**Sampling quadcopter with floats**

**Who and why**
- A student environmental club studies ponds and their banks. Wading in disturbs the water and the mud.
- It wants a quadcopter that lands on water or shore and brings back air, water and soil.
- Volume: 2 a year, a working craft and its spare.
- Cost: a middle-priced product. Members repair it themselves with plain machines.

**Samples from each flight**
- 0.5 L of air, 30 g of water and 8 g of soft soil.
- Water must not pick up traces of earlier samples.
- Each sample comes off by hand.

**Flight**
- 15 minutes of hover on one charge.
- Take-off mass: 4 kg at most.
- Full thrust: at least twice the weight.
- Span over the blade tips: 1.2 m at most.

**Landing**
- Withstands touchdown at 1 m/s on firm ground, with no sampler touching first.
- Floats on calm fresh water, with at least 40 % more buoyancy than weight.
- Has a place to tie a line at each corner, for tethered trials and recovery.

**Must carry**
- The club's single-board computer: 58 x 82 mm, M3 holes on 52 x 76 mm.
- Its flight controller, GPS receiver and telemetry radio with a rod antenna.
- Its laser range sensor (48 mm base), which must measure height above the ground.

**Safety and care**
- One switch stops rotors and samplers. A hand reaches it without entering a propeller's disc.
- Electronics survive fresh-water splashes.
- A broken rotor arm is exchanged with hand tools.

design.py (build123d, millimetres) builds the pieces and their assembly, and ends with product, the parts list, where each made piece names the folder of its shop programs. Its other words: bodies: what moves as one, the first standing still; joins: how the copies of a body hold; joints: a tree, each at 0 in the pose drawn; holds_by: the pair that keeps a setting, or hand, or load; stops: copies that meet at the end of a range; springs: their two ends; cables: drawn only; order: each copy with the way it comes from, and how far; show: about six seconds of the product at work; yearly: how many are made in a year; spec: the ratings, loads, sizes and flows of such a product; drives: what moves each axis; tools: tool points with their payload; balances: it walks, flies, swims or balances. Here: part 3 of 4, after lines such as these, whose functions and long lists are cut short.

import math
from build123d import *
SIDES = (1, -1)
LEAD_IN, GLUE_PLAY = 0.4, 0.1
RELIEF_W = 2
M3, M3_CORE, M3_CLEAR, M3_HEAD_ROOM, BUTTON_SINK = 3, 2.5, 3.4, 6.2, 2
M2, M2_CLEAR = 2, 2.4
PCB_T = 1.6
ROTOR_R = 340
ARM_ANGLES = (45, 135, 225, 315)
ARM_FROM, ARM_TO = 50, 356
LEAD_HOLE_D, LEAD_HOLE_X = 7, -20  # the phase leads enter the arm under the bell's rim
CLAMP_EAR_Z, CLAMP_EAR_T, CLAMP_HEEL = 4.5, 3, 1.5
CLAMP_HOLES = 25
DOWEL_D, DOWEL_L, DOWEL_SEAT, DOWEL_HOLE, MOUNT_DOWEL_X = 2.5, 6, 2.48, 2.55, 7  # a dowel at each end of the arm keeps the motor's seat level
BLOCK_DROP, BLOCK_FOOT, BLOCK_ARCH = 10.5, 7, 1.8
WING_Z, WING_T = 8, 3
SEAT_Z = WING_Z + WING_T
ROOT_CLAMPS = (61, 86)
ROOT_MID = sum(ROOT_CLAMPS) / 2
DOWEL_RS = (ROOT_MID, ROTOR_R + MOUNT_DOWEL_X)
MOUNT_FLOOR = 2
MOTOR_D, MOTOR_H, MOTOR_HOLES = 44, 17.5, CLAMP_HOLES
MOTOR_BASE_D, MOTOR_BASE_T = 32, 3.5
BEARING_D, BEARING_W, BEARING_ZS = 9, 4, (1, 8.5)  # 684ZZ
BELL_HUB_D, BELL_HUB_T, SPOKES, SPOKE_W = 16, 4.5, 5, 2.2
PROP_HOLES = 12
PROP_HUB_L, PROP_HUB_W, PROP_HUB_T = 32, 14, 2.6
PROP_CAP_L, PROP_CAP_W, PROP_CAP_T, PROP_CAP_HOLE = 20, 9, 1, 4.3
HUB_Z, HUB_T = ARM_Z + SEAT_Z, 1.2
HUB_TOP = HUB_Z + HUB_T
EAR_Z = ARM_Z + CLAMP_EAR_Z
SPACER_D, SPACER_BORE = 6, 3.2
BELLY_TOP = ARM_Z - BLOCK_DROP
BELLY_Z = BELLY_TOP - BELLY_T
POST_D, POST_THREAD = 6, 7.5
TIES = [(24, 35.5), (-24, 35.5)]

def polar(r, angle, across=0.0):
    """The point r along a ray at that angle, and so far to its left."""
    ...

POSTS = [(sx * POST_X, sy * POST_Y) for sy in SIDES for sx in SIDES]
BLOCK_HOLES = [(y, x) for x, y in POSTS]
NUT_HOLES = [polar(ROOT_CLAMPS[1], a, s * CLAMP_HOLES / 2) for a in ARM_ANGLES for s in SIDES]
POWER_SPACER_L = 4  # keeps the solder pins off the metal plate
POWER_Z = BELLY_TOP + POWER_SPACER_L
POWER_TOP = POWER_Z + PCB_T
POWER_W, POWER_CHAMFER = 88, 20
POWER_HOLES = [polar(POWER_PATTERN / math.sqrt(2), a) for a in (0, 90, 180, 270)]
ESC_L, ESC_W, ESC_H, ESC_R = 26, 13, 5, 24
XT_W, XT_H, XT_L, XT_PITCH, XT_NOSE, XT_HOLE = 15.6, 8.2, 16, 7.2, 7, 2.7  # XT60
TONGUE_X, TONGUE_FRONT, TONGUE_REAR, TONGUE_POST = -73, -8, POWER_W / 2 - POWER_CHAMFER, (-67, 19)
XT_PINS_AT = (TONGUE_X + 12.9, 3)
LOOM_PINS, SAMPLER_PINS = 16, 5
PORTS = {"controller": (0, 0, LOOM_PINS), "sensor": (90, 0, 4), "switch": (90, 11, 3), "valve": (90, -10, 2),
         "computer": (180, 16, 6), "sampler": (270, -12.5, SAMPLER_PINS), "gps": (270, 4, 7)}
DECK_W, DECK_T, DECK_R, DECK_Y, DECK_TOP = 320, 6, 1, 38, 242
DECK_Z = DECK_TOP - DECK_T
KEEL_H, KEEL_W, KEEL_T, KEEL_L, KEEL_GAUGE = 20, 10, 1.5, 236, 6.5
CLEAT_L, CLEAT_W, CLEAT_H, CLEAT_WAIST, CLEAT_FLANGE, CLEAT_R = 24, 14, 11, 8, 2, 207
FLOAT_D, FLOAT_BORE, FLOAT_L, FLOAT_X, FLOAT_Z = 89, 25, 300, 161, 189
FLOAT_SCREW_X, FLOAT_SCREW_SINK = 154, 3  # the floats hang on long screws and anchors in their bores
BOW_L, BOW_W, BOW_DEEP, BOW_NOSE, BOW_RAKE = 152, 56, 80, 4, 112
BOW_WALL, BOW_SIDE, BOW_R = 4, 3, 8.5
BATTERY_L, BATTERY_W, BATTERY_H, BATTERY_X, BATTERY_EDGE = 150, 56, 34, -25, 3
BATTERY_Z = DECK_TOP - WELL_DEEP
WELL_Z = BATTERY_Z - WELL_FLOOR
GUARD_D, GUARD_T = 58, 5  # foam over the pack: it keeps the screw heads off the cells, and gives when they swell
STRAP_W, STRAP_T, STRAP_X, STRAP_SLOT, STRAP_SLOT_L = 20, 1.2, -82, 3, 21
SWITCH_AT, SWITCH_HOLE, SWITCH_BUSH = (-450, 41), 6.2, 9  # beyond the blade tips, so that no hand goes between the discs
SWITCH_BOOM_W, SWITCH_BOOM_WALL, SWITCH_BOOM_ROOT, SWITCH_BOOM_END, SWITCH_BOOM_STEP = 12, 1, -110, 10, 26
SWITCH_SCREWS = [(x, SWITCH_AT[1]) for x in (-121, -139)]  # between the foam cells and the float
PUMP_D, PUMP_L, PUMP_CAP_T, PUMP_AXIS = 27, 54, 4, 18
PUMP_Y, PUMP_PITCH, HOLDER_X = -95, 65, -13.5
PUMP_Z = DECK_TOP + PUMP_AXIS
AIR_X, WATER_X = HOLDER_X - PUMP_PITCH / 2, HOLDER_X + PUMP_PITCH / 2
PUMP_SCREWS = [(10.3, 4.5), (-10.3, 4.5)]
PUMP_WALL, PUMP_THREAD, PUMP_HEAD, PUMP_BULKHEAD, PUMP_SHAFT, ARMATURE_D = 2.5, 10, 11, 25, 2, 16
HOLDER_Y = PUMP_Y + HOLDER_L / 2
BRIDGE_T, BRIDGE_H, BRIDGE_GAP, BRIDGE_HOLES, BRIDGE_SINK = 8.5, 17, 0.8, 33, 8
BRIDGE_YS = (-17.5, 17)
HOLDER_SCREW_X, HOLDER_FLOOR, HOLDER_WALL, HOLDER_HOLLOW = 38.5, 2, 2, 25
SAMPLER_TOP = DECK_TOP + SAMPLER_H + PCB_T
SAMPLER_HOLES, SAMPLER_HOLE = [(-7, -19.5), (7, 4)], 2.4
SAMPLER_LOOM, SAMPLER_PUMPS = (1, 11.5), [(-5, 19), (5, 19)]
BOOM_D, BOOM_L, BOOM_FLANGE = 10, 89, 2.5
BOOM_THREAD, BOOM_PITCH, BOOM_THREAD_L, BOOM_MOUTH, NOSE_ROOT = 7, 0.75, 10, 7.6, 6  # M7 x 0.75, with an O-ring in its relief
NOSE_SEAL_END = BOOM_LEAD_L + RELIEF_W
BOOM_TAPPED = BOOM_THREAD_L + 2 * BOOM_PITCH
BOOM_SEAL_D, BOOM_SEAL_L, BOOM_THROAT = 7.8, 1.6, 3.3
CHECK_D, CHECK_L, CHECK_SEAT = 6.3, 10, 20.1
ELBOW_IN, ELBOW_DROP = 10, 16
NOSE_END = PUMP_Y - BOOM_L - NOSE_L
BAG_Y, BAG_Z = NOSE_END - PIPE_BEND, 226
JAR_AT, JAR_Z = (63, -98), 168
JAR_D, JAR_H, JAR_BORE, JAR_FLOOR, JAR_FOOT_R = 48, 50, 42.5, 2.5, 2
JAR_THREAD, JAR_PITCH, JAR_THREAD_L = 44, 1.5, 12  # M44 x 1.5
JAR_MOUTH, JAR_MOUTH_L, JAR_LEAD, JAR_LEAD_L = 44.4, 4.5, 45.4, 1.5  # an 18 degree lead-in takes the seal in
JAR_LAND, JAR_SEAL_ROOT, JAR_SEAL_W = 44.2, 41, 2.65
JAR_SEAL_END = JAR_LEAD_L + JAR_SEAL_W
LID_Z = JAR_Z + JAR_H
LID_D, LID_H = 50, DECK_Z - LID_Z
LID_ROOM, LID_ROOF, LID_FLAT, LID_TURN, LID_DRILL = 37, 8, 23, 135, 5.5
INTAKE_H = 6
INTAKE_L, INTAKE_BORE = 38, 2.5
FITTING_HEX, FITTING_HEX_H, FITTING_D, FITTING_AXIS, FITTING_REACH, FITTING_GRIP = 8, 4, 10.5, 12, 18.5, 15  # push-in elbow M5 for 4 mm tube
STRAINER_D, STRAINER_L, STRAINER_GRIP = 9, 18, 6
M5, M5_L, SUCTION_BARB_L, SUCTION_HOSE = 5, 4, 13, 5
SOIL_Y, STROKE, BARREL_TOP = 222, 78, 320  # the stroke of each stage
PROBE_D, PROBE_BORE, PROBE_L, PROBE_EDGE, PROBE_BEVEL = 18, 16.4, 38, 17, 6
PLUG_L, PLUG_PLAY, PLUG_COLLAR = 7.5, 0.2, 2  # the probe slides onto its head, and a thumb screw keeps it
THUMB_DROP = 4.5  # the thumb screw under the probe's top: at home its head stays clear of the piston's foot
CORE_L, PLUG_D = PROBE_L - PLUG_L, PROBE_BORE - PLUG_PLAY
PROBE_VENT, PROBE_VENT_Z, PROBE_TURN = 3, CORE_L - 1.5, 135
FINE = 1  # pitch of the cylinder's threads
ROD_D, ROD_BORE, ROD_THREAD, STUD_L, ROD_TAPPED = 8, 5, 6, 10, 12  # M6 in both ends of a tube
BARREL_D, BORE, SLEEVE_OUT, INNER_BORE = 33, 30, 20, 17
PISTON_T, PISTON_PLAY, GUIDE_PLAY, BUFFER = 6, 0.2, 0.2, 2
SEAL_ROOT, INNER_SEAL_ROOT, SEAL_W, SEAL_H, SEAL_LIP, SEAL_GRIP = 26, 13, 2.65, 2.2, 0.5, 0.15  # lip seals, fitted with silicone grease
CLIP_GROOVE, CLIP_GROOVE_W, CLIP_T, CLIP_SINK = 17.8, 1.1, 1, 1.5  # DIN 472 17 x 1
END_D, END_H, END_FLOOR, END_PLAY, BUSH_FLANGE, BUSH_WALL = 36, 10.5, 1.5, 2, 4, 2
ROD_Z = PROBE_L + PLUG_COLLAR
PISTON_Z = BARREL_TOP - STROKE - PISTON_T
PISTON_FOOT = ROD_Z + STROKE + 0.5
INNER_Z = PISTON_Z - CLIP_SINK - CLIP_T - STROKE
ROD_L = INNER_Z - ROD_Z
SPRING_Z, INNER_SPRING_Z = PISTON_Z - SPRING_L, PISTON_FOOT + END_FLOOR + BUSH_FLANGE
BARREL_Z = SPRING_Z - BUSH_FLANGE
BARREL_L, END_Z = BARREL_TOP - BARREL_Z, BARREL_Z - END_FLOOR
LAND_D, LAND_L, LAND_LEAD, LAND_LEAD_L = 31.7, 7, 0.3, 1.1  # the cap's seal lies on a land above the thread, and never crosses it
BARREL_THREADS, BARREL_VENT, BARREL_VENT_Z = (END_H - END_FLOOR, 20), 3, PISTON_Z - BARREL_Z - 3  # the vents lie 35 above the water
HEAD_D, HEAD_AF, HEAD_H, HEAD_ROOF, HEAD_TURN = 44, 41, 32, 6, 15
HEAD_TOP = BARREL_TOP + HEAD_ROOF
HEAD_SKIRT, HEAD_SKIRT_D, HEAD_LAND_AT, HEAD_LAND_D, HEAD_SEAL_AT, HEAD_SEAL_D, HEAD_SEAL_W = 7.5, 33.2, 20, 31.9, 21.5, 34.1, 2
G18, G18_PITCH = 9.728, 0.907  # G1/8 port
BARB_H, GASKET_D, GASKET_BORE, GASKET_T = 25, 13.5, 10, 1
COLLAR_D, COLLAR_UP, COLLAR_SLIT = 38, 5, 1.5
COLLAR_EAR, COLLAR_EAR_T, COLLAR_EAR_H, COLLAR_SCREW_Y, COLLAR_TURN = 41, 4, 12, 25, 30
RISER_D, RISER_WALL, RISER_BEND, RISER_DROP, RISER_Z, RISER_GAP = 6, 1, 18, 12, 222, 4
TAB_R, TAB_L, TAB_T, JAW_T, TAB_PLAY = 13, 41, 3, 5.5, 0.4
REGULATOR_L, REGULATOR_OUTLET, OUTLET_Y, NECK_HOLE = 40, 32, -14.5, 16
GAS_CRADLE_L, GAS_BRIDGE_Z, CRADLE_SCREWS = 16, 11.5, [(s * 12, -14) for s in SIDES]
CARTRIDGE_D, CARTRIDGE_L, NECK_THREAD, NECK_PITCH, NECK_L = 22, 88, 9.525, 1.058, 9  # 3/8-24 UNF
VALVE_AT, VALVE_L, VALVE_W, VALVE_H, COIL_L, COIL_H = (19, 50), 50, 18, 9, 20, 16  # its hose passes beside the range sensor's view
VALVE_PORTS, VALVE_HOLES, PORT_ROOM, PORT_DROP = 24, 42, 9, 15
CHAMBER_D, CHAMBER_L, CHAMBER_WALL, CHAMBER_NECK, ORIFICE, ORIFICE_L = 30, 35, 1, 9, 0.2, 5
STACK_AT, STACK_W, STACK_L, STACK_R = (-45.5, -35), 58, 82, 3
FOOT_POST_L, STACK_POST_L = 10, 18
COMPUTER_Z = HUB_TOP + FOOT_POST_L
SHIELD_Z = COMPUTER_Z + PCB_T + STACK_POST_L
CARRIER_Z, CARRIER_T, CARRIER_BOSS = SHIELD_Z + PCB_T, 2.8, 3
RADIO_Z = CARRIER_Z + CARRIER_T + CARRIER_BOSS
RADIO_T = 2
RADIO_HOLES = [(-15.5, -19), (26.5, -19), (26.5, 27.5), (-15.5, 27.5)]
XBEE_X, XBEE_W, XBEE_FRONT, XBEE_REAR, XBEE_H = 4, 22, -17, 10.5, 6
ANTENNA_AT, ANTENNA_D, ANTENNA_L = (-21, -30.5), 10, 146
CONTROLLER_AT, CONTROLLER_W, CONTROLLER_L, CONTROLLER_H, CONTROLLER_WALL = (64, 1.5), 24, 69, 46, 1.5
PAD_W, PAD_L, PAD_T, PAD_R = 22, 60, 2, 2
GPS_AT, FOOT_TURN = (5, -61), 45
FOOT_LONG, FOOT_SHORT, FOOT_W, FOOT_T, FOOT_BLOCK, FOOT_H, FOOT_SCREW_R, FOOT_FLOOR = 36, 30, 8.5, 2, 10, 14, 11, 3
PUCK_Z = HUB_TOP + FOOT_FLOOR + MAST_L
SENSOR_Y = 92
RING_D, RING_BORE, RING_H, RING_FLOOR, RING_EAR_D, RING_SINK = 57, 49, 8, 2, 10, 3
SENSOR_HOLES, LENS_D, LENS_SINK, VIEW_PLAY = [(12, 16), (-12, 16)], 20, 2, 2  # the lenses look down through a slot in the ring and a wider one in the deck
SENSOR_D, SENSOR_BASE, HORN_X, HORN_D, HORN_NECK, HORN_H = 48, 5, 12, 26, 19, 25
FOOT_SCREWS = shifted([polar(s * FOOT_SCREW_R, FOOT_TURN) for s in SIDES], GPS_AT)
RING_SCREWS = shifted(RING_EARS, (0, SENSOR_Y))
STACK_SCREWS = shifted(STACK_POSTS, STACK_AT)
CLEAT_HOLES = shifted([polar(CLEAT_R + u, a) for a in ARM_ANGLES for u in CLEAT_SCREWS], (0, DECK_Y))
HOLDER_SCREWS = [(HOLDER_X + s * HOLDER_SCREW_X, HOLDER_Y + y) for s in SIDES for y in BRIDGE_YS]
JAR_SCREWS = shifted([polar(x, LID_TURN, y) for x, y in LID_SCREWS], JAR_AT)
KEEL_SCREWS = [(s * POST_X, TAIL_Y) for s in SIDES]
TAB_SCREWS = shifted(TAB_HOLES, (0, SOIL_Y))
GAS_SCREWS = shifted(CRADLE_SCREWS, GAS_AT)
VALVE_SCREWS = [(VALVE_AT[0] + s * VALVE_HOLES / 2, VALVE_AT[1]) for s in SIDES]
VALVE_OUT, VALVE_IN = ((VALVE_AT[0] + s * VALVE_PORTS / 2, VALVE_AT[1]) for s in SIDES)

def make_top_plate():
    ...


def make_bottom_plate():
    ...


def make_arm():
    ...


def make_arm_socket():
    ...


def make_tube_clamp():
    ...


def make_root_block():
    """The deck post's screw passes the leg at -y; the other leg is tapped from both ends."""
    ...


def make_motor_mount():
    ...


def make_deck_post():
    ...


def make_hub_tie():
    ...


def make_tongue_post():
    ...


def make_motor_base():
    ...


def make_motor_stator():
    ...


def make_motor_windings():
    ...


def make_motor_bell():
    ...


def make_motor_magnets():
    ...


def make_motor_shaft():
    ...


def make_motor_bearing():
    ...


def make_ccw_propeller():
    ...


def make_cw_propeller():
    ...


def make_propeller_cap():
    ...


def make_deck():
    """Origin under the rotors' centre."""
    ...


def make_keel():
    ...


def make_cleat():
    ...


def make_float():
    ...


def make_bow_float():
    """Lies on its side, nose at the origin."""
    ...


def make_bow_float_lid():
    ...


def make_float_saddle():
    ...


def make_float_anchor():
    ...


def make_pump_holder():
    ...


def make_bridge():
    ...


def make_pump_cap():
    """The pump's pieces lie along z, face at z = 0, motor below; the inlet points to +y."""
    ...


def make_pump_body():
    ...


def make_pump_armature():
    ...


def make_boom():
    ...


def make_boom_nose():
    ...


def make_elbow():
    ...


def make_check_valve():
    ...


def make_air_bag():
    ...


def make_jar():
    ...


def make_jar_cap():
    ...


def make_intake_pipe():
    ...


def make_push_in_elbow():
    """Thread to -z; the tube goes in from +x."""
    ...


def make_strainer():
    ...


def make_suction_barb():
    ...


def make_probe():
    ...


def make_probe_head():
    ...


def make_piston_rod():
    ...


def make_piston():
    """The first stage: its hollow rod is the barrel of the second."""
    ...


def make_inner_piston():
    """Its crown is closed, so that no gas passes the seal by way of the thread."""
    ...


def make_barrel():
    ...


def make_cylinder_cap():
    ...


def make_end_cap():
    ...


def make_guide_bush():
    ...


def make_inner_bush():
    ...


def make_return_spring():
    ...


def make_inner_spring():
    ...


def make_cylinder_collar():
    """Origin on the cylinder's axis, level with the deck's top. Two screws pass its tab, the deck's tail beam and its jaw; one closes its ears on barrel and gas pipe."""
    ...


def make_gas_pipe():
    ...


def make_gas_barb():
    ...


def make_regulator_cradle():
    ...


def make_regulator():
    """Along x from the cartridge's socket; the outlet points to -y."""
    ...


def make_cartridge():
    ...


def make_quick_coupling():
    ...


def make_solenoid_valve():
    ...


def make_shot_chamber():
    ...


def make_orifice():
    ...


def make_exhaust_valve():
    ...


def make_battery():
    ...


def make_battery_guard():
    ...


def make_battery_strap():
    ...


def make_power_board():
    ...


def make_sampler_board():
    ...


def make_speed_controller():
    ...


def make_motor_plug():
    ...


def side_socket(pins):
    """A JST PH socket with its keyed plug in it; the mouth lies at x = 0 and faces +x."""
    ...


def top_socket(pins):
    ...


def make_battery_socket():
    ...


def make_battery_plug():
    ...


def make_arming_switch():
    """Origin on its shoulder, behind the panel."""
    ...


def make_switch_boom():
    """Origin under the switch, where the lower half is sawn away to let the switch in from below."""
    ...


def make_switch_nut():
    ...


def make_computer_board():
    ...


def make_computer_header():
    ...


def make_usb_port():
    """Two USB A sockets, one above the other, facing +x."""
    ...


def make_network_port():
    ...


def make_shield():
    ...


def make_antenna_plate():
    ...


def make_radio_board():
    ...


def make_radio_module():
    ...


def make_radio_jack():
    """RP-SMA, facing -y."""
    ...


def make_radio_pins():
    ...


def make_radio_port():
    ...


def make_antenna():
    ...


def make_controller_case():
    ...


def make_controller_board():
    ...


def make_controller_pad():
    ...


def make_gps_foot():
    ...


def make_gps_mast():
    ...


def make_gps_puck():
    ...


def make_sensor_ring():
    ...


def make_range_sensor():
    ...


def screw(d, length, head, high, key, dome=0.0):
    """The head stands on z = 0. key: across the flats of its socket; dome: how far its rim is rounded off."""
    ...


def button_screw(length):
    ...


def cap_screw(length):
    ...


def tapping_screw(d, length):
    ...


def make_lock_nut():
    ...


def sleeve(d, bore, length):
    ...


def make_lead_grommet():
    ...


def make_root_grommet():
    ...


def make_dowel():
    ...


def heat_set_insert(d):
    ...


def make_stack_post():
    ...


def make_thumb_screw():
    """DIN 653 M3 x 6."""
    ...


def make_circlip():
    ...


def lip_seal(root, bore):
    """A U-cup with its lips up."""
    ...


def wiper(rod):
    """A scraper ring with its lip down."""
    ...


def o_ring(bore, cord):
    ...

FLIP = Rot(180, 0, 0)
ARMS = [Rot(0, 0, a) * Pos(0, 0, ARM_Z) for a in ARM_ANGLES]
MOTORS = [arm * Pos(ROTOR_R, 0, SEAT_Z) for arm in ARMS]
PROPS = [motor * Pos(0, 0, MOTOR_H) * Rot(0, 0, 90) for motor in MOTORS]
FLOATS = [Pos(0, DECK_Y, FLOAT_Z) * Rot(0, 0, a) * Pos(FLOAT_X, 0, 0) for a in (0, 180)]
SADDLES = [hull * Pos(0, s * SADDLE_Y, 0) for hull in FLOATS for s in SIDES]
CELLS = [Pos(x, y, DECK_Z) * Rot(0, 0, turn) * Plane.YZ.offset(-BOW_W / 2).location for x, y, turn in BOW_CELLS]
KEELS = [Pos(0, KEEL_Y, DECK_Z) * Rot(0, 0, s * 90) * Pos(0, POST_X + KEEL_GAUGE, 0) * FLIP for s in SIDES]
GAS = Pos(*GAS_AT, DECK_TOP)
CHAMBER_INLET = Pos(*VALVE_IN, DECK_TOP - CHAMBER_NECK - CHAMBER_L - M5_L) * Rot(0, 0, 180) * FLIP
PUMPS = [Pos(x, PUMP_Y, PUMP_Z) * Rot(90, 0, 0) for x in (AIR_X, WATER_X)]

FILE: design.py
BRIDGES = [*[Pos(x, HOLDER_Y + y, PUMP_Z) for x in (AIR_X, WATER_X) for y in BRIDGE_YS], GAS * Pos(0, 0, GAS_BRIDGE_Z) * Rot(-90, 0, 0)]
SAMPLER = Pos(HOLDER_X, HOLDER_Y, SAMPLER_TOP)
LID = Pos(*JAR_AT, LID_Z) * Rot(0, 0, LID_TURN)
SUCTION_PORT, INTAKE_PORT = LID * Pos(0, 0, LID_H), LID * Pos(LID_FLAT, 0, INTAKE_H) * Rot(0, 90, 0)
INTAKE = LID * Pos(LID_FLAT + FITTING_AXIS, 0, INTAKE_H - FITTING_REACH + FITTING_GRIP - INTAKE_L)
STRAINER = INTAKE * Pos(0, 0, STRAINER_GRIP)
SOIL = Pos(0, SOIL_Y, 0)
PROBE = SOIL * Rot(0, 0, PROBE_TURN)
RISER = SOIL * Rot(0, 0, COLLAR_TURN - 90) * Pos(-2 * RISER_BEND, 0, RISER_Z)
STACK_ON = Pos(*STACK_AT)
RADIO = STACK_ON * Pos(0, 0, RADIO_Z + RADIO_T)
COLLAR_SCREW = SOIL * Rot(0, 0, COLLAR_TURN) * Pos(0, COLLAR_SCREW_Y, DECK_TOP + COLLAR_UP - COLLAR_EAR_H / 2)
INLET = Pos(TONGUE_X - XT_NOSE / 2, XT_PINS_AT[1], POWER_TOP) * Rot(0, 0, 180)


def port(name):
    angle, along, _ = PORTS[name]
    return Rot(0, 0, angle) * Pos(POWER_W / 2, along, POWER_TOP)


def at(points, z):
    return [Pos(x, y, z) for x, y in points]


if __name__ == "__main__":
    arm, arm_socket, tube_clamp, motor_mount, dowel = make_arm(), make_arm_socket(), make_tube_clamp(), make_motor_mount(), make_dowel()
    motor_base, motor_stator, motor_windings, motor_bearing = make_motor_base(), make_motor_stator(), make_motor_windings(), make_motor_bearing()
    motor_bell, motor_magnets, motor_shaft = make_motor_bell(), make_motor_magnets(), make_motor_shaft()
    cw_propeller, ccw_propeller, propeller_cap = make_cw_propeller(), make_ccw_propeller(), make_propeller_cap()
    lead_grommet, root_grommet, root_block, bow_float, push_in_elbow = make_lead_grommet(), make_root_grommet(), make_root_block(), make_bow_float(), make_push_in_elbow()
    keel, bow_float_lid = make_keel(), make_bow_float_lid()
    deck_post, hub_tie, cleat, hull, saddle, anchor = make_deck_post(), make_hub_tie(), make_cleat(), make_float(), make_float_saddle(), make_float_anchor()
    pump_cap, pump_body, pump_armature, bridge = make_pump_cap(), make_pump_body(), make_pump_armature(), make_bridge()
    speed_controller, motor_plug, usb_port, stack_post = make_speed_controller(), make_motor_plug(), make_usb_port(), make_stack_post()
    sockets, pump_socket = {name: side_socket(pins) for name, (_, _, pins) in PORTS.items()}, top_socket(2)
    m3x6, m3x8, m3x10, m3x12, m3x14, m3x20, m3x30 = (button_screw(length) for length in (6, 8, 10, 12, 14, 20, 30))
    m2x8, m2x12 = (screw(M2, length, 3.8, 2, 1.5) for length in (8, 12))
    m3x50, nut, m3_insert, m5_insert = cap_screw(50), make_lock_nut(), heat_set_insert(M3), heat_set_insert(M5)
    st22x6, st22x16, st29x13 = tapping_screw(2.2, 6.5), tapping_screw(2.2, 16), tapping_screw(2.9, 13)
    board_spacer, foot_post = sleeve(SPACER_D, SPACER_BORE, POWER_SPACER_L), sleeve(SPACER_D, M3, FOOT_POST_L)
    assembly = Compound(children=[
        Pos(0, 0, HUB_Z) * make_top_plate(),  # Top plate-1
        Pos(0, 0, BELLY_Z) * make_bottom_plate(),  # Bottom plate-1
        *[place * Pos(ARM_FROM, 0, 0) * arm for place in ARMS],  # Arm
        *[place * Pos(ARM_FROM, 0, 0) * Rot(0, 90, 0) * root_grommet for place in ARMS],  # Root grommet
        *[place * Pos(ROOT_MID, 0, 0) * arm_socket for place in ARMS],  # Arm socket
        *[place * Pos(ROOT_CLAMPS[0], 0, 0) * Rot(0, 0, 180 * k) * root_block for k, place in enumerate(ARMS)],  # Root block
        *[place * Pos(u, 0, 0) * tube_clamp for u in (ROOT_CLAMPS[1], ROTOR_R) for place in ARMS],  # Tube clamp
        *[place * Pos(r, 0, SEAT_Z - DOWEL_L) * dowel for place in ARMS for r in DOWEL_RS],  # Arm dowel
        *[place * m3x14 for place in at(NUT_HOLES, HUB_TOP)],  # Root screw
        *[Pos(x, y, EAR_Z) * Rot(0, 0, 15 if x * y < 0 else -15) * FLIP * nut for x, y in NUT_HOLES],  # Root nut
        *[place * m3x30 for place in at(POSTS, HUB_TOP)],  # Post screw
        *[place * m3x10 for place in at(BLOCK_HOLES, HUB_TOP)],  # Block screw
        *[place * FLIP * m3x6 for place in at(BLOCK_HOLES, BELLY_Z)],  # Belly screw
        *[place * deck_post for place in at(POSTS, DECK_TOP)],  # Deck post
        *[place * FLIP * m3x14 for place in at(POSTS, DECK_Z - KEEL_T)],  # Deck screw
        *[place * hub_tie for place in at(TIES, BELLY_TOP)],  # Hub tie
        *[place * m3x6 for place in at(TIES, HUB_TOP)],  # Tie screw
        *[place * FLIP * m3x6 for place in at(TIES, BELLY_Z)],  # Tie screw
        *[place * Pos(ROTOR_R, 0, 0) * motor_mount for place in ARMS],  # Motor mount
        *[place * Pos(LEAD_HOLE_X, 0, 0) * lead_grommet for place in MOTORS],  # Lead grommet
        *[place * motor_base for place in MOTORS],  # Motor base
        *[place * motor_stator for place in MOTORS],  # Motor stator
        *[place * motor_windings for place in MOTORS],  # Motor windings
        *[place * Pos(0, 0, z) * motor_bearing for place in MOTORS for z in BEARING_ZS],  # Motor bearing
        *[place * motor_shaft for place in MOTORS],  # Motor shaft
        *[place * motor_bell for place in MOTORS],  # Motor bell
        *[place * motor_magnets for place in MOTORS],  # Motor magnets
        *[place * Pos(s * MOTOR_HOLES / 2, 0, -MOUNT_FLOOR) * FLIP * m3x6 for place in MOTORS for s in SIDES],  # Motor screw
        *[place * Pos(0, s * MOTOR_HOLES / 2, CLAMP_EAR_Z - SEAT_Z) * FLIP * m3x10 for place in MOTORS for s in SIDES],  # Mount screw
        *[place * cw_propeller for place in PROPS[0::2]],  # CW propeller
        *[place * ccw_propeller for place in PROPS[1::2]],  # CCW propeller
        *[place * Pos(0, 0, PROP_HUB_T) * propeller_cap for place in PROPS],  # Propeller cap
        *[place * Pos(s * PROP_HOLES / 2, 0, PROP_HUB_T + PROP_CAP_T) * m3x8 for place in PROPS for s in SIDES],  # Propeller screw

        Pos(0, 0, POWER_Z) * make_power_board(),  # Power board-1
        *[place * board_spacer for place in at(POWER_HOLES, BELLY_TOP)],  # Board spacer
        *[place * FLIP * m3x12 for place in at(POWER_HOLES, BELLY_Z)],  # Board screw
        *[place * nut for place in at(POWER_HOLES, POWER_TOP)],  # Board nut
        Pos(*TONGUE_POST, POWER_TOP) * make_tongue_post(),  # Tongue post-1
        Pos(*TONGUE_POST, HUB_TOP) * m3x6,  # Tongue screw-1
        Pos(*TONGUE_POST, POWER_Z) * FLIP * m3x6,  # Tongue screw-2
        *[Rot(0, 0, a) * Pos(ESC_R, 0, POWER_TOP) * speed_controller for a in ARM_ANGLES],  # Speed controller
        *[Rot(0, 0, a) * Pos(ESC_R + ESC_L / 2, 0, POWER_TOP + ESC_H / 2) * motor_plug for a in ARM_ANGLES],  # Motor plug
        INLET * make_battery_socket(),  # Battery socket-1
        port("controller") * sockets["controller"],  # Controller socket-1
        port("sensor") * sockets["sensor"],  # Sensor socket-1
        port("valve") * sockets["valve"],  # Two-pole socket-1
        port("switch") * sockets["switch"],  # Three-pole socket-1
        port("sampler") * sockets["sampler"],  # Five-pole socket-1
        port("computer") * sockets["computer"],  # Six-pole socket-1
        port("gps") * sockets["gps"],  # Seven-pole socket-1
        Pos(*SWITCH_AT, DECK_TOP) * make_switch_boom(),  # Switch boom-1
        *[place * m3x12 for place in at(SWITCH_SCREWS, DECK_TOP + SWITCH_BOOM_WALL)],  # Switch boom screw
        *[place * FLIP * nut for place in at(SWITCH_SCREWS, DECK_Z)],  # Switch boom nut
        Pos(*SWITCH_AT, DECK_TOP + SWITCH_BOOM_W - SWITCH_BOOM_WALL) * make_arming_switch(),  # Arming switch-1
        Pos(*SWITCH_AT, DECK_TOP + SWITCH_BOOM_W) * make_switch_nut(),  # Switch nut-1
        Pos(0, 0, BELLY_Z - GUARD_T) * make_battery_guard(),  # Battery guard-1
        Pos(BATTERY_X, 0, BATTERY_Z) * make_battery(),  # Battery-1
        Pos(STRAP_X, 0, WELL_Z) * make_battery_strap(),  # Battery strap-1
        INLET * make_battery_plug(),  # Battery plug-1

        *[place * foot_post for place in at(STACK_SCREWS, HUB_TOP)],  # Computer spacer
        *[place * FLIP * m3x6 for place in at(STACK_SCREWS, HUB_Z)],  # Computer screw
        STACK_ON * Pos(0, 0, COMPUTER_Z) * make_computer_board(),  # Computer board-1
        STACK_ON * Pos(0, 0, COMPUTER_Z + PCB_T) * make_computer_header(),  # Computer header-1
        STACK_ON * Pos(STACK_W / 2, 28, COMPUTER_Z + PCB_T) * usb_port,  # USB port-1
        STACK_ON * Pos(-16.5, -STACK_L / 2, COMPUTER_Z + PCB_T) * Rot(0, 0, -90) * usb_port,  # USB port-2
        STACK_ON * Pos(STACK_W / 2 - 1, 13, COMPUTER_Z + PCB_T) * make_network_port(),  # Network port-1
        *[place * stack_post for place in at(STACK_SCREWS, COMPUTER_Z + PCB_T)],  # Stack post
        STACK_ON * Pos(0, 0, SHIELD_Z) * make_shield(),  # Shield-1
        STACK_ON * Pos(0, 0, CARRIER_Z) * make_antenna_plate(),  # Antenna plate-1
        *[place * m3x10 for place in at(STACK_SCREWS, CARRIER_Z + CARRIER_T)],  # Stack screw
        RADIO * Pos(0, 0, -RADIO_T) * make_radio_board(),  # Radio board-1
        RADIO * Pos(XBEE_X, 0, XBEE_H - 1.5) * make_radio_module(),  # Radio module-1
        RADIO * Pos(XBEE_X, XBEE_FRONT - 6, XBEE_H) * make_radio_jack(),  # Radio jack-1
        RADIO * Pos(-19, 4, 0) * make_radio_pins(),  # Radio pins-1
        RADIO * Pos(XBEE_X, 30, 0) * make_radio_port(),  # Radio port-1
        *[RADIO * place * st22x6 for place in at(RADIO_HOLES, 0)],  # Radio screw
        STACK_ON * Pos(*ANTENNA_AT, CARRIER_Z + CARRIER_T) * make_antenna(),  # Antenna-1
        Pos(*CONTROLLER_AT, HUB_TOP) * make_controller_pad(),  # Controller pad-1
        Pos(*CONTROLLER_AT, HUB_TOP + PAD_T) * make_controller_case(),  # Controller case-1
        Pos(*CONTROLLER_AT, HUB_TOP + PAD_T) * make_controller_board(),  # Controller board-1
        Pos(*GPS_AT, HUB_TOP) * Rot(0, 0, FOOT_TURN) * make_gps_foot(),  # GPS foot-1
        *[place * m3x8 for place in at(FOOT_SCREWS, HUB_TOP + FOOT_T)],  # Foot screw
        *[place * FLIP * nut for place in at(FOOT_SCREWS, HUB_Z)],  # Foot nut
        Pos(*GPS_AT, HUB_TOP + FOOT_FLOOR) * make_gps_mast(),  # GPS mast-1
        Pos(*GPS_AT, PUCK_Z) * make_gps_puck(),  # GPS puck-1
        Pos(0, SENSOR_Y, HUB_TOP) * make_sensor_ring(),  # Sensor ring-1
        *[place * m3x12 for place in at(RING_SCREWS, HUB_TOP + RING_H - RING_SINK)],  # Ring screw
        *[place * FLIP * nut for place in at(RING_SCREWS, HUB_Z)],  # Ring nut
        Pos(0, SENSOR_Y, HUB_TOP + RING_FLOOR) * make_range_sensor(),  # Range sensor-1
        *[Pos(0, SENSOR_Y) * place * FLIP * m3x6 for place in at(SENSOR_HOLES, HUB_TOP)],  # Sensor screw

        Pos(0, 0, DECK_Z) * make_deck(),  # Deck-1
        *[place * keel for place in KEELS],  # Keel
        *[place * m3x12 for place in at(KEEL_SCREWS, DECK_TOP - BUTTON_SINK)],  # Keel screw
        *[place * FLIP * nut for place in at(KEEL_SCREWS, DECK_Z - KEEL_T)],  # Keel nut
        *[Pos(0, DECK_Y, DECK_TOP) * Rot(0, 0, a) * Pos(CLEAT_R, 0, 0) * cleat for a in ARM_ANGLES],  # Cleat
        *[place * FLIP * st29x13 for place in at(CLEAT_HOLES, DECK_Z)],  # Cleat screw
        *[place * hull for place in FLOATS],  # Float
        *[place * bow_float for place in CELLS],  # Bow float
        *[place * Pos(0, 0, BOW_W - BOW_SIDE) * bow_float_lid for place in CELLS],  # Bow float lid
        *[place * saddle for place in SADDLES],  # Float saddle
        *[place * anchor for place in SADDLES],  # Float anchor
        *[place * Pos(FLOAT_SCREW_X - FLOAT_X, 0, 0) * FLIP * m3_insert for place in SADDLES],  # Anchor insert
        *[place * Pos(FLOAT_SCREW_X - FLOAT_X, 0, DECK_TOP - FLOAT_SCREW_SINK - FLOAT_Z) * m3x50 for place in SADDLES],  # Float screw

        Pos(HOLDER_X, HOLDER_Y, DECK_TOP) * make_pump_holder(),  # Pump holder-1
        *[place * m3x14 for place in at(HOLDER_SCREWS, DECK_TOP + HOLDER_FLOOR)],  # Holder screw
        *[place * FLIP * nut for place in at(HOLDER_SCREWS, DECK_Z)],  # Holder nut
        *[place * pump_body for place in PUMPS],  # Pump body
        *[place * pump_cap for place in PUMPS],  # Pump cap
        *[place * pump_armature for place in PUMPS],  # Pump armature
        *[PUMPS[0] * place * m2x12 for place in at(PUMP_SCREWS, BOOM_FLANGE)],  # Boom screw
        *[PUMPS[1] * place * m2x8 for place in at(PUMP_SCREWS, 0)],  # Pump screw
        *[place * bridge for place in BRIDGES],  # Bridge
        *[place * Pos(s * BRIDGE_HOLES / 2, 0, BRIDGE_H - BRIDGE_SINK) * st22x16 for place in BRIDGES for s in SIDES],  # Bridge screw
        SAMPLER * Pos(0, 0, -PCB_T) * make_sampler_board(),  # Sampler board-1
        *[SAMPLER * place * st22x6 for place in at(SAMPLER_HOLES, 0)],  # Sampler screw
        SAMPLER * Pos(*SAMPLER_LOOM) * top_socket(SAMPLER_PINS),  # Loom socket-1
        *[SAMPLER * place * pump_socket for place in at(SAMPLER_PUMPS, 0)],  # Pump socket

        PUMPS[0] * Pos(0, 0, BOOM_SEAL_L / 2) * o_ring(3, 2),  # Boom seal-1
        PUMPS[0] * make_boom(),  # Boom-1
        PUMPS[0] * Pos(0, 0, BOOM_L - CHECK_SEAT) * make_check_valve(),  # Check valve-1

        PUMPS[0] * Pos(0, 0, BOOM_L - NOSE_SEAL_END + RELIEF_W / 2) * o_ring(NOSE_ROOT, 1),  # Nose seal-1
        PUMPS[0] * Pos(0, 0, BOOM_L) * make_boom_nose(),  # Boom nose-1
        Pos(AIR_X, NOSE_END + ELBOW_IN, PUMP_Z) * Rot(0, 0, -90) * make_elbow(),  # Elbow-1
        Pos(AIR_X, BAG_Y, BAG_Z) * make_air_bag(),  # Air bag-1

        LID * make_jar_cap(),  # Jar cap-1
        *[place * m3_insert for place in at(JAR_SCREWS, DECK_Z)],  # Jar cap insert
        *[place * m3x8 for place in at(JAR_SCREWS, DECK_TOP - BUTTON_SINK)],  # Jar cap screw
        LID * Pos(0, 0, JAR_SEAL_W / 2 - JAR_SEAL_END) * o_ring(JAR_SEAL_ROOT, 2),  # Jar seal-1
        Pos(*JAR_AT, JAR_Z) * make_jar(),  # Jar-1
        *[place * m5_insert for place in (SUCTION_PORT, INTAKE_PORT)],  # Port insert
        SUCTION_PORT * make_suction_barb(),  # Suction barb-1
        INTAKE_PORT * push_in_elbow,  # Push-in elbow-1
        INTAKE * make_intake_pipe(),  # Intake pipe-1
        STRAINER * make_strainer(),  # Strainer-1

        SOIL * Pos(0, 0, DECK_TOP) * make_cylinder_collar(),  # Cylinder collar-1
        *[place * m3x20 for place in at(TAB_SCREWS, DECK_TOP + TAB_T)],  # Tab screw
        *[place * FLIP * nut for place in at(TAB_SCREWS, DECK_Z - TAB_PLAY - JAW_T)],  # Tab nut
        COLLAR_SCREW * Rot(0, -90, 0) * Pos(0, 0, COLLAR_EAR_T + COLLAR_SLIT / 2) * m3x14,  # Collar screw-1
        COLLAR_SCREW * Rot(0, 90, 0) * Pos(0, 0, COLLAR_EAR_T + COLLAR_SLIT / 2) * nut,  # Collar nut-1
        SOIL * Pos(0, 0, BARREL_Z) * make_barrel(),  # Barrel-1
        SOIL * Pos(0, 0, HEAD_TOP - HEAD_H) * Rot(0, 0, HEAD_TURN) * make_cylinder_cap(),  # Cylinder cap-1
        SOIL * Pos(0, 0, HEAD_TOP - HEAD_H + HEAD_SEAL_AT + HEAD_SEAL_W / 2) * o_ring(31.5, 1.5),  # Cap seal-1
        SOIL * Pos(0, 0, HEAD_TOP) * sleeve(GASKET_D, GASKET_BORE, GASKET_T),  # Barb gasket-1
        SOIL * Pos(0, 0, HEAD_TOP + GASKET_T) * Rot(0, 0, HEAD_TURN) * make_gas_barb(),  # Gas barb-1
        RISER * make_gas_pipe(),  # Gas pipe-1
        SOIL * Pos(0, 0, END_Z) * make_end_cap(),  # End cap-1
        SOIL * Pos(0, 0, BARREL_Z) * make_guide_bush(),  # Guide bush-1
        SOIL * Pos(0, 0, BARREL_Z) * wiper(SLEEVE_OUT),  # Wiper-1
        SOIL * Pos(0, 0, SPRING_Z) * make_return_spring(),  # Return spring-1
        SOIL * Pos(0, 0, PISTON_FOOT) * make_piston(),  # Piston-1
        SOIL * Pos(0, 0, PISTON_Z + (PISTON_T - SEAL_W) / 2) * lip_seal(SEAL_ROOT, BORE),  # Piston seal-1
        SOIL * Pos(0, 0, PISTON_Z - BUFFER / 2) * o_ring(19.5, BUFFER),  # Buffer-1
        SOIL * Pos(0, 0, PISTON_Z + PISTON_T - CLIP_SINK - CLIP_T) * make_circlip(),  # Circlip-1
        SOIL * Pos(0, 0, PISTON_FOOT + END_FLOOR) * make_inner_bush(),  # Inner bush-1
        SOIL * Pos(0, 0, PISTON_FOOT + END_FLOOR) * wiper(ROD_D),  # Inner wiper-1
        SOIL * Pos(0, 0, INNER_SPRING_Z) * make_inner_spring(),  # Inner spring-1
        SOIL * Pos(0, 0, INNER_Z) * make_inner_piston(),  # Inner piston-1
        SOIL * Pos(0, 0, INNER_Z + (PISTON_T - SEAL_W) / 2) * lip_seal(INNER_SEAL_ROOT, INNER_BORE),  # Inner seal-1
        SOIL * Pos(0, 0, INNER_Z - BUFFER / 2) * o_ring(7.5, BUFFER),  # Inner buffer-1
        SOIL * Pos(0, 0, ROD_Z) * make_piston_rod(),  # Piston rod-1
        PROBE * Pos(0, 0, ROD_Z) * make_probe_head(),  # Probe head-1
        PROBE * make_probe(),  # Probe-1
        PROBE * Pos(PROBE_D / 2, 0, PROBE_L - THUMB_DROP) * Rot(0, 90, 0) * make_thumb_screw(),  # Probe screw-1

        GAS * make_regulator_cradle(),  # Regulator cradle-1
        *[place * FLIP * st29x13 for place in at(GAS_SCREWS, DECK_Z)],  # Cradle screw
        GAS * Rot(0, -90, 0) * make_regulator(),  # Regulator-1
        GAS * FLIP * make_cartridge(),  # Gas cartridge-1
        GAS * Pos(0, OUTLET_Y, REGULATOR_OUTLET) * Rot(90, 0, 0) * make_quick_coupling(),  # Quick coupling-1
        Pos(*VALVE_AT, DECK_TOP) * make_solenoid_valve(),  # Solenoid valve-1
        *[place * FLIP * m3x10 for place in at(VALVE_SCREWS, DECK_Z)],  # Valve screw
        Pos(*VALVE_IN, DECK_TOP) * make_shot_chamber(),  # Shot chamber-1
        CHAMBER_INLET * make_orifice(),  # Orifice-1
        CHAMBER_INLET * Pos(0, 0, ORIFICE_L) * push_in_elbow,  # Push-in elbow-2
        Pos(*VALVE_OUT, DECK_TOP) * make_exhaust_valve(),  # Exhaust valve-1
    ])


# ---------------------------------------------------------------- The product

def made(name, material, finish):
    return {name: {"folder": name.lower().replace(" ", "_"), "material": material, "finish": finish}}


def bought(name, what, finish, grams, material=None, threads=None):
    more = {key: value for key, value in (("material", material), ("threads", threads)) if value}
    return {name: {"bought": what, "finish": finish, "grams": grams, **more}}


def standard(what, *names, finish="stainless steel"):
    return {name: {"bought": what, "finish": finish} for name in names}


def thread(male, d, pitch, start, end):
    return {"male": male, "d": d, "pitch": pitch, "from": list(start), "to": list(end)}


def tapped(d, pitch, points, z0, z1):
    return [thread(False, d, pitch, (x, y, z0), (x, y, z1)) for x, y in points]


def threaded(name, *threads):
    PIECES[name]["threads"] = list(threads)


def copies(name, *numbers):
    return [f"{name}-{k}" for k in numbers]


def first(name, count):
    return copies(name, *range(1, count + 1))


def put(names, way=None, travel=25):
    step = {"put": [names] if isinstance(names, str) else names}
    return {**step, "from": list(way), "travel": travel} if way else step


def cable(d, finish, *stations, place=Location()):
    """Stations are (point, direction), in the coordinates of place."""
    turn = Rotation(place.orientation)
    return {"d": d, "finish": finish, "through": [["frame", list((place * Pos(*p)).position), list((turn * Pos(*way)).position.normalized())] for p, way in stations]}


ALU, STRONG_ALU, SOFT_ALU, ANGLE_ALU = "aluminium 6061-T6", "aluminium 7075-T6", "aluminium 5052-H32", "aluminium 6063-T6"
LAMINATE, ACETAL = "phenolic laminate", "acetal (POM)"
BLACK, GREY, WHITE, BLUE = "#151515 plastic", "#303032 plastic", "white plastic", "#12a0e0 plastic"
ANODISED, DARK_SCREW = "black anodised", "blackened steel"
MOTOR = "brushless outrunner motor 4006, 380 KV, 24 V 17 A, shaft 4"
PUMP = "diaphragm pump with brushed motor, 12 V 3 W, 2.7 L/min at 30 mbar"
COMPUTER, XBEE, CONTROLLER = "single-board computer 5 V 8 W", "XBee telemetry radio on USB adapter, 5 V 1 W", "flight controller with receiver, 5 V 2 W"
SWITCH = "toggle switch M6, on-off, 3 A, IP67"
FITTING_THREAD = thread(True, M5, 0.8, (0, 0, 0), (0, 0, -M5_L))
CROSS = [polar(MOTOR_HOLES / 2, a) for a in (0, 90, 180, 270)]

PIECES = {
    **made("Top plate", STRONG_ALU, "#3a3a3e anodised"), **made("Bottom plate", STRONG_ALU, ANODISED), **made("Deck", LAMINATE, "#1c1c1e plastic"),
    **made("Arm", STRONG_ALU, "#38383b anodised"), **made("Arm socket", ALU, ANODISED), **made("Tube clamp", STRONG_ALU, ANODISED), **made("Motor mount", ALU, ANODISED),
    **made("Root block", ALU, ANODISED), **made("Deck post", ALU, ANODISED), **made("Hub tie", ALU, ANODISED), **made("Propeller cap", ALU, ANODISED),
    **made("Tongue post", ALU, ANODISED), **made("Keel", ANGLE_ALU, ANODISED), **made("Switch boom", ANGLE_ALU, ANODISED),
    **made("Cleat", "ASA", "#1c1c1e plastic"), **made("Float", "foam", "#08605e plastic"), **made("Bow float", "foam", BLACK), **made("Bow float lid", "foam", BLACK),
    **made("Float saddle", "ASA", BLACK), **made("Float anchor", "PA12", BLACK),
    **made("Pump holder", "ASA", GREY), **made("Bridge", "ASA", GREY), **made("Regulator cradle", "ASA", GREY), **made("Cylinder collar", "PA12", BLACK),
    **made("Boom", ALU, "grey anodised"), **made("Boom nose", ALU, "grey anodised"), **made("Elbow", "stainless steel 304", "stainless steel"),
    **made("Jar", "PP", "#6d5c9c plastic"), **made("Jar cap", "PP", "#43096a plastic"), **made("Intake pipe", "PA6", WHITE),
    **made("Barrel", ALU, "light grey anodised"), **made("Cylinder cap", ACETAL, "#d4d4d4 plastic"), **made("End cap", ALU, "light grey anodised"),
    **made("Guide bush", ACETAL, WHITE), **made("Piston", ALU, ANODISED), **made("Piston rod", ALU, ANODISED), **made("Gas pipe", SOFT_ALU, "aluminium"),
    **made("Inner bush", ACETAL, WHITE), **made("Inner piston", ACETAL, WHITE), **made("Probe head", ALU, ANODISED), **made("Inner spring", "stainless spring steel 301", "stainless steel"),
    **made("Probe", "stainless steel 304", "blackened steel"), **made("Return spring", "stainless spring steel 301", "stainless steel"),
    **made("Antenna plate", "ASA", GREY), **made("Sensor ring", "ASA", WHITE), **made("GPS foot", "PA12", WHITE), **made("GPS mast", STRONG_ALU, "grey anodised"),
    **made("Controller pad", "foam", "black rubber"), **made("Battery guard", "foam", "black rubber"),
    **made("Power board", "FR4", "green"), **made("Sampler board", "FR4", "blue"),

    **bought("Motor base", MOTOR, ANODISED, 7, "aluminium", tapped(M3, 0.5, CROSS, 0, MOTOR_BASE_T)),
    **bought("Motor stator", MOTOR, "steel", 20, "silicon steel"), **bought("Motor windings", MOTOR, "copper", 17, "copper"),
    **bought("Motor bearing", MOTOR, "steel", 1, "steel"), **bought("Motor shaft", MOTOR, "stainless steel", 2.5, "steel"),
    **bought("Motor magnets", MOTOR, "nickel", 5, "neodymium"),
    **bought("Motor bell", MOTOR, ANODISED, 9, "aluminium", tapped(M3, 0.5, [(0, s * PROP_HOLES / 2) for s in SIDES], MOTOR_H, MOTOR_H - BELL_HUB_T)),
    **bought("CW propeller", "carbon propeller 15 x 5, clockwise", "#3c3c40 plastic", 18, "carbon fibre"),
    **bought("CCW propeller", "carbon propeller 15 x 5, anticlockwise", "#3c3c40 plastic", 18, "carbon fibre"),
    **bought("Lead grommet", "rubber sleeve grommet for a 7 mm hole, bore 5.5", "black rubber", 0.1, "rubber"),
    **bought("Root grommet", "rubber sleeve grommet for a 12.5 mm hole, bore 10", "black rubber", 0.3, "rubber"),
    **bought("Speed controller", "brushless speed controller 35 A, 25 V, solder pins, three-pole motor socket", BLACK, 7), **bought("Motor plug", "keyed three-pole motor plug, 2 mm bullet contacts, 20 A", "yellow plastic", 1),
    **bought("Battery", "lithium polymer pack 6S 22.2 V 4500 mAh 25C, with balance lead, protection, 80 A fuse and thermistor", BLACK, 620),
    **bought("Battery strap", "hook-and-loop battery strap 20 x 250", "black fabric", 4, "fabric"),
    **bought("Battery socket", "XT60 board socket, 60 A", "yellow plastic", 4), **bought("Battery plug", "XT60 plug, 60 A", "yellow plastic", 4),
    **bought("Controller socket", "JST PH socket with plug, 16 poles, 2 A", WHITE, 1.5), **bought("Sensor socket", "JST PH socket with plug, 4 poles, 2 A", WHITE, 0.5),
    **bought("Two-pole socket", "JST PH socket with plug, 2 poles, 2 A", WHITE, 0.3), **bought("Six-pole socket", "JST PH socket with plug, 6 poles, 2 A", WHITE, 0.7),
    **bought("Three-pole socket", "JST PH socket with plug, 3 poles, 2 A", WHITE, 0.4), **bought("Five-pole socket", "JST PH socket with plug, 5 poles, 2 A", WHITE, 0.6),
    **bought("Seven-pole socket", "JST PH socket with plug, 7 poles, 2 A", WHITE, 0.8),
    **bought("Loom socket", "JST PH upright socket with plug, 5 poles, 2 A", WHITE, 0.6), **bought("Pump socket", "JST PH upright socket with plug, 2 poles, 2 A", WHITE, 0.3),
    **bought("Arming switch", SWITCH, "nickel", 4, threads=[thread(True, 6, 0.75, (0, 0, 0), (0, 0, SWITCH_BUSH))]),
    **bought("Switch nut", "panel nut M6 x 0.75", "nickel", 0.4, "brass", tapped(6, 0.75, [(0, 0)], 0, 1.6)),
    **bought("Computer board", COMPUTER, BLUE, 18), **bought("Computer header", COMPUTER, BLACK, 12),
    **bought("USB port", COMPUTER, "nickel", 4), **bought("Network port", COMPUTER, "nickel", 4),
    **bought("Shield", "level shifter shield for the computer", BLUE, 18),
    **bought("Radio board", XBEE, BLUE, 10), **bought("Radio module", XBEE, WHITE, 4), **bought("Radio jack", XBEE, "brass", 1.5),
    **bought("Radio pins", XBEE, "brass", 1), **bought("Radio port", XBEE, "nickel", 0.5),
    **bought("Antenna", "rod antenna 900 MHz with RP-SMA lead", "#080808 plastic", 14),
    **bought("Controller case", CONTROLLER, GREY, 22, "ABS"), **bought("Controller board", CONTROLLER, "green plastic", 24),
    **bought("GPS puck", "GPS receiver with compass, 5 V 0.3 W", "#dcdcdc plastic", 32),
    **bought("Range sensor", "laser range sensor, 5 V 1 W", "#47474a plastic", 45, threads=tapped(M3, 0.5, SENSOR_HOLES, 0, SENSOR_BASE)),
    **bought("Pump body", PUMP, WHITE, 38, threads=tapped(M2, 0.4, PUMP_SCREWS, -PUMP_CAP_T, -PUMP_THREAD)),
    **bought("Pump cap", PUMP, "#8c8a86 plastic", 3), **bought("Pump armature", PUMP, "copper", 15),
    **bought("Check valve", "cartridge check valve 6.3 x 10", WHITE, 0.4, "acetal"),
    **bought("Air bag", "gas sample bag 0.5 L, polyvinyl fluoride film, with push-in valve for 4 mm tube", "#dedede plastic", 12, "PVF film"),
    **bought("Strainer", "foot valve with strainer, push-in for 4 mm tube, opens at 20 mbar", WHITE, 1, "PP"),
    **bought("Suction barb", "hose barb fitting M5 with sealing ring, hose 3 mm", "brass", 2, "brass", [FITTING_THREAD]),
    **bought("Gas barb", "hose barb fitting G1/8, hose 6 mm", "brass", 13, "brass", [thread(True, G18, G18_PITCH, (0, 0, 0), (0, 0, -7))]),
    **bought("Gas cartridge", "carbon dioxide cartridge 16 g, 3/8-24", "zinc steel", 58, "steel", [thread(True, NECK_THREAD, NECK_PITCH, (0, 0, 0), (0, 0, -NECK_L))]),
    **bought("Regulator", "carbon dioxide regulator 5 bar with piercing head and relief valve", "aluminium", 55, "aluminium",
             [thread(False, NECK_THREAD, NECK_PITCH, (0, 0, 0), (NECK_L, 0, 0)), thread(False, M5, 0.8, (REGULATOR_OUTLET, OUTLET_Y, 0), (REGULATOR_OUTLET, OUTLET_Y + 6, 0))]),
    **bought("Quick coupling", "quick coupling M5 for 4 mm tube, shuts when parted, 10 bar", "nickel", 9, "brass", [FITTING_THREAD]),
    **bought("Solenoid valve", "solenoid valve 3/2, M5, 12 V 3 W, closed at rest, 8 bar, 140 L/min, IP65", BLACK, 42,
             threads=tapped(M5, 0.8, [(s * VALVE_PORTS / 2, 0) for s in SIDES], 0, 6) + tapped(M3, 0.5, [(s * VALVE_HOLES / 2, 0) for s in SIDES], 0, 6)),
    **bought("Push-in elbow", "push-in elbow M5, 4 mm tube, swivelling, 10 bar", BLACK, 5.2, threads=[FITTING_THREAD]),
    **bought("Shot chamber", "air reservoir 20 cm3, M5 male and female, 10 bar", ANODISED, 14, "aluminium",
             [thread(True, M5, 0.8, (0, 0, 0), (0, 0, M5_L)), *tapped(M5, 0.8, [(0, 0)], -CHAMBER_NECK - CHAMBER_L - M5_L, CHAMBER_WALL - CHAMBER_NECK - CHAMBER_L)]),
    **bought("Orifice", "fixed orifice fitting 0.2 mm, M5 male and female, 10 bar", "brass", 2, "brass", [FITTING_THREAD, *tapped(M5, 0.8, [(0, 0)], ORIFICE_L, LEAD_IN)]),
    **bought("Piston seal", "pneumatic lip seal 30 x 26 x 2.2, NBR, greased", "black rubber", 0.3, "rubber NBR"), **bought("Wiper", "rod wiper 20 x 24 x 2.5, NBR, greased", "black rubber", 0.3, "rubber NBR"),
    **bought("Inner seal", "pneumatic lip seal 17 x 13 x 2.2, NBR, greased", "black rubber", 0.2, "rubber NBR"), **bought("Inner wiper", "rod wiper 8 x 12 x 2.5, NBR, greased", "black rubber", 0.1, "rubber NBR"),
    **bought("Circlip", "internal circlip DIN 472 17 x 1, stainless", "stainless steel", 0.7, "stainless spring steel"),
    **bought("Probe screw", "knurled thumb screw DIN 653 M3 x 6, stainless", DARK_SCREW, 2.4, "stainless steel", [thread(True, M3, 0.5, (0, 0, 0), (0, 0, -6))]),
    **bought("Barb gasket", "flat sealing ring 10 x 13.5 x 1, nylon, for G1/8", WHITE, 0.1, "PA6"),
    **bought("Exhaust valve", "quick-exhaust valve M5 with silencer, hose 6 mm, 10 bar", "aluminium", 14, "aluminium", [thread(True, M5, 0.8, (0, 0, 0), (0, 0, M5_L))]),
    **bought("Board spacer", "round spacer M3 x 4, bore 3.2, outside 6, nylon", WHITE, 0.1, "PA6"),
    **bought("Computer spacer", "aluminium round spacer M3 x 10, threaded, outside 6", "aluminium", 0.6, "aluminium", tapped(M3, 0.5, [(0, 0)], 0, FOOT_POST_L)),
    **bought("Stack post", "aluminium hexagon standoff M3 x 18, male-female", "aluminium", 1, "aluminium",
             [thread(True, M3, 0.5, (0, 0, 0), (0, 0, -6)), *tapped(M3, 0.5, [(0, 0)], STACK_POST_L, STACK_POST_L - 7)]),

    **standard("ISO7380 M3x6", "Motor screw", "Computer screw", "Sensor screw", "Tongue screw", "Belly screw", "Tie screw"), **standard("ISO7380 M3x8", "Propeller screw", "Jar cap screw", finish=DARK_SCREW),
    **standard("ISO7380 M3x8", "Foot screw"), **standard("ISO7380 M3x10", "Mount screw", "Valve screw", "Block screw"),
    **standard("ISO7380 M3x10", "Stack screw", finish=DARK_SCREW), **standard("ISO7380 M3x12", "Board screw", "Ring screw", "Switch boom screw"), **standard("ISO7380 M3x12", "Keel screw", finish=DARK_SCREW),
    **standard("ISO7380 M3x14", "Root screw", "Collar screw", "Deck screw", "Holder screw"), **standard("ISO7380 M3x20", "Tab screw", finish=DARK_SCREW), **standard("ISO7380 M3x30", "Post screw"),
    **standard("ISO4762 M3x50", "Float screw", finish=DARK_SCREW), **standard("ISO4762 M2x8", "Pump screw"), **standard("ISO4762 M2x12", "Boom screw"),
    **standard("ISO2338 2.5x6", "Arm dowel"), **standard("INSERT M5x4", "Port insert", finish="brass"),
    **standard("ISO10511 M3", "Root nut", "Board nut", "Foot nut", "Ring nut", "Holder nut", "Tab nut", "Collar nut", "Keel nut", "Switch boom nut"),
    **standard("TAPPING 2.2x6.5", "Radio screw", "Sampler screw", finish=DARK_SCREW), **standard("TAPPING 2.2x16", "Bridge screw", finish=DARK_SCREW),
    **standard("TAPPING 2.9x13", "Cleat screw", "Cradle screw", finish=DARK_SCREW), **standard("INSERT M3x4", "Anchor insert", "Jar cap insert", finish="brass"),
    **standard("ORING 3x2", "Boom seal", finish="black rubber"), **standard("ORING 41x2", "Jar seal", finish="black rubber"),
    **standard("ORING 31.5x1.5", "Cap seal", finish="black rubber"), **standard("ORING 7.5x2", "Inner buffer", finish="black rubber"),
    **standard("ORING 6x1", "Nose seal", finish="black rubber"), **standard("ORING 19.5x2", "Buffer", finish="black rubber"),
}
PIECES["Battery strap"]["flexible"] = PIECES["Circlip"]["flexible"] = True
AXIS = [(0, 0)]
for name, length in (("Deck post", BELLY_Z - DECK_TOP), ("Hub tie", HUB_Z - BELLY_TOP), ("Tongue post", HUB_Z - POWER_TOP)):
    threaded(name, *tapped(M3, 0.5, AXIS, 0, POST_THREAD), *tapped(M3, 0.5, AXIS, length, length - POST_THREAD))
threaded("Root block", *tapped(M3, 0.5, [(0, CLAMP_HOLES / 2)], WING_Z, WING_Z - POST_THREAD), *tapped(M3, 0.5, [(0, CLAMP_HOLES / 2)], -BLOCK_DROP, POST_THREAD - BLOCK_DROP))
threaded("Boom", *tapped(BOOM_THREAD, BOOM_PITCH, AXIS, BOOM_L - NOSE_SEAL_END, BOOM_L - BOOM_TAPPED))
threaded("Boom nose", thread(True, BOOM_THREAD, BOOM_PITCH, (0, 0, -BOOM_THREAD_L), (0, 0, -NOSE_SEAL_END)))
threaded("Jar", *tapped(JAR_THREAD, JAR_PITCH, AXIS, JAR_H - JAR_MOUTH_L, JAR_H - JAR_THREAD_L - JAR_PITCH))
threaded("Jar cap", thread(True, JAR_THREAD, JAR_PITCH, (0, 0, -JAR_THREAD_L), (0, 0, -JAR_SEAL_END)))
threaded("Probe head", thread(True, ROD_THREAD, FINE, (0, 0, STUD_L), (0, 0, RELIEF_W)), thread(False, M3, 0.5, *[(x, 0, -PLUG_COLLAR - THUMB_DROP) for x in (PLUG_D / 2, 0)]))
threaded("Piston rod", *tapped(ROD_THREAD, FINE, AXIS, 0, ROD_TAPPED), *tapped(ROD_THREAD, FINE, AXIS, ROD_L, ROD_L - ROD_TAPPED))
threaded("Inner piston", thread(True, ROD_THREAD, FINE, (0, 0, -STUD_L), (0, 0, -RELIEF_W)))
threaded("Barrel", thread(True, BARREL_D, FINE, (0, 0, 0), (0, 0, BARREL_THREADS[0])), thread(True, BARREL_D, FINE, (0, 0, BARREL_L - LAND_L), (0, 0, BARREL_L - BARREL_THREADS[1])))
threaded("End cap", *tapped(BARREL_D, FINE, AXIS, END_H, END_FLOOR + RELIEF_W))
threaded("Cylinder cap", *tapped(BARREL_D, FINE, AXIS, HEAD_SKIRT, HEAD_LAND_AT - RELIEF_W), *tapped(G18, G18_PITCH, AXIS, HEAD_H, HEAD_H - HEAD_ROOF))

ROTORS = range(1, 5)
PROPELLER = dict(zip(ROTORS, ("CW propeller-1", "CCW propeller-1", "CW propeller-2", "CCW propeller-2")))
ABOVE, BELOW, LEFT, RIGHT, FRONT, REAR = (0, 0, 1), (0, 0, -1), (-1, 0, 0), (1, 0, 0), (0, -1, 0), (0, 1, 0)
PORT_SIDE = (*polar(1, LID_TURN), 0)
POWER_PARTS = [*first("Speed controller", 4), "Battery socket-1", "Controller socket-1", "Sensor socket-1", *(f"{count}-pole socket-1" for count in ("Two", "Three", "Five", "Six", "Seven"))]
COMPUTER_PARTS = ["Computer header-1", *first("USB port", 2), "Network port-1"]
SAMPLER_PARTS = ["Loom socket-1", *first("Pump socket", 2)]


def pair(name, k):
    return copies(name, 2 * k - 1, 2 * k)


def bell(k):
    return [f"Motor {part}-{k}" for part in ("bell", "magnets", "shaft")]


def pump(k):
    return [f"Pump {part}-{k}" for part in ("body", "cap", "armature")]


def arm_group(k):
    motor = [f"Motor {part}-{k}" for part in ("base", "stator", "windings")] + pair("Motor bearing", k) + bell(k)
    return {"group": f"arm {k}", "steps": [
        put(f"Motor mount-{k}"), put([f"Arm dowel-{2 * k}", f"Lead grommet-{k}"], ABOVE), put(motor, ABOVE), put(pair("Motor screw", k), BELOW), put(f"Arm-{k}", BELOW),
        put(f"Tube clamp-{4 + k}", BELOW), put(pair("Mount screw", k), BELOW), put(f"Root grommet-{k}", (*polar(-1, ARM_ANGLES[k - 1]), 0))]}


def float_group(k):
    return [*({"group": f"anchor {n}", "steps": [put(f"Float anchor-{n}"), put(f"Anchor insert-{n}", BELOW)]} for n in (2 * k - 1, 2 * k)),
            {"group": f"float {k}", "steps": [put(f"Float-{k}"), put(f"@anchor {2 * k - 1}", (REAR, FRONT)[k - 1], 110),
                                             put(f"@anchor {2 * k}", (FRONT, REAR)[k - 1], 110), put(pair("Float saddle", k), ABOVE, 45)]}]


ORDER = [
    *(arm_group(k) for k in ROTORS),
    *({"group": f"socket {k}", "steps": [put(f"Arm socket-{k}"), put(f"Arm dowel-{2 * k - 1}", ABOVE)]} for k in ROTORS),
    {"group": "power", "steps": [
        put("Power board-1"), put(POWER_PARTS, ABOVE), put(first("Board spacer", 4), BELOW), put("Bottom plate-1", BELOW),
        put(first("Board screw", 4), BELOW), put(first("Board nut", 4), ABOVE), put("Battery guard-1", BELOW),
        *(put(f"Motor plug-{k}", (*polar(1, angle), 0), 10) for k, angle in zip(ROTORS, ARM_ANGLES))]},
    {"group": "sensor", "steps": [put("Sensor ring-1"), put("Range sensor-1", ABOVE), put(first("Sensor screw", 2), BELOW)]},
    {"group": "radio", "steps": [
        put("Antenna plate-1"), put([f"Radio {part}-1" for part in ("board", "module", "jack", "pins", "port")], ABOVE), put(first("Radio screw", 4), ABOVE)]},
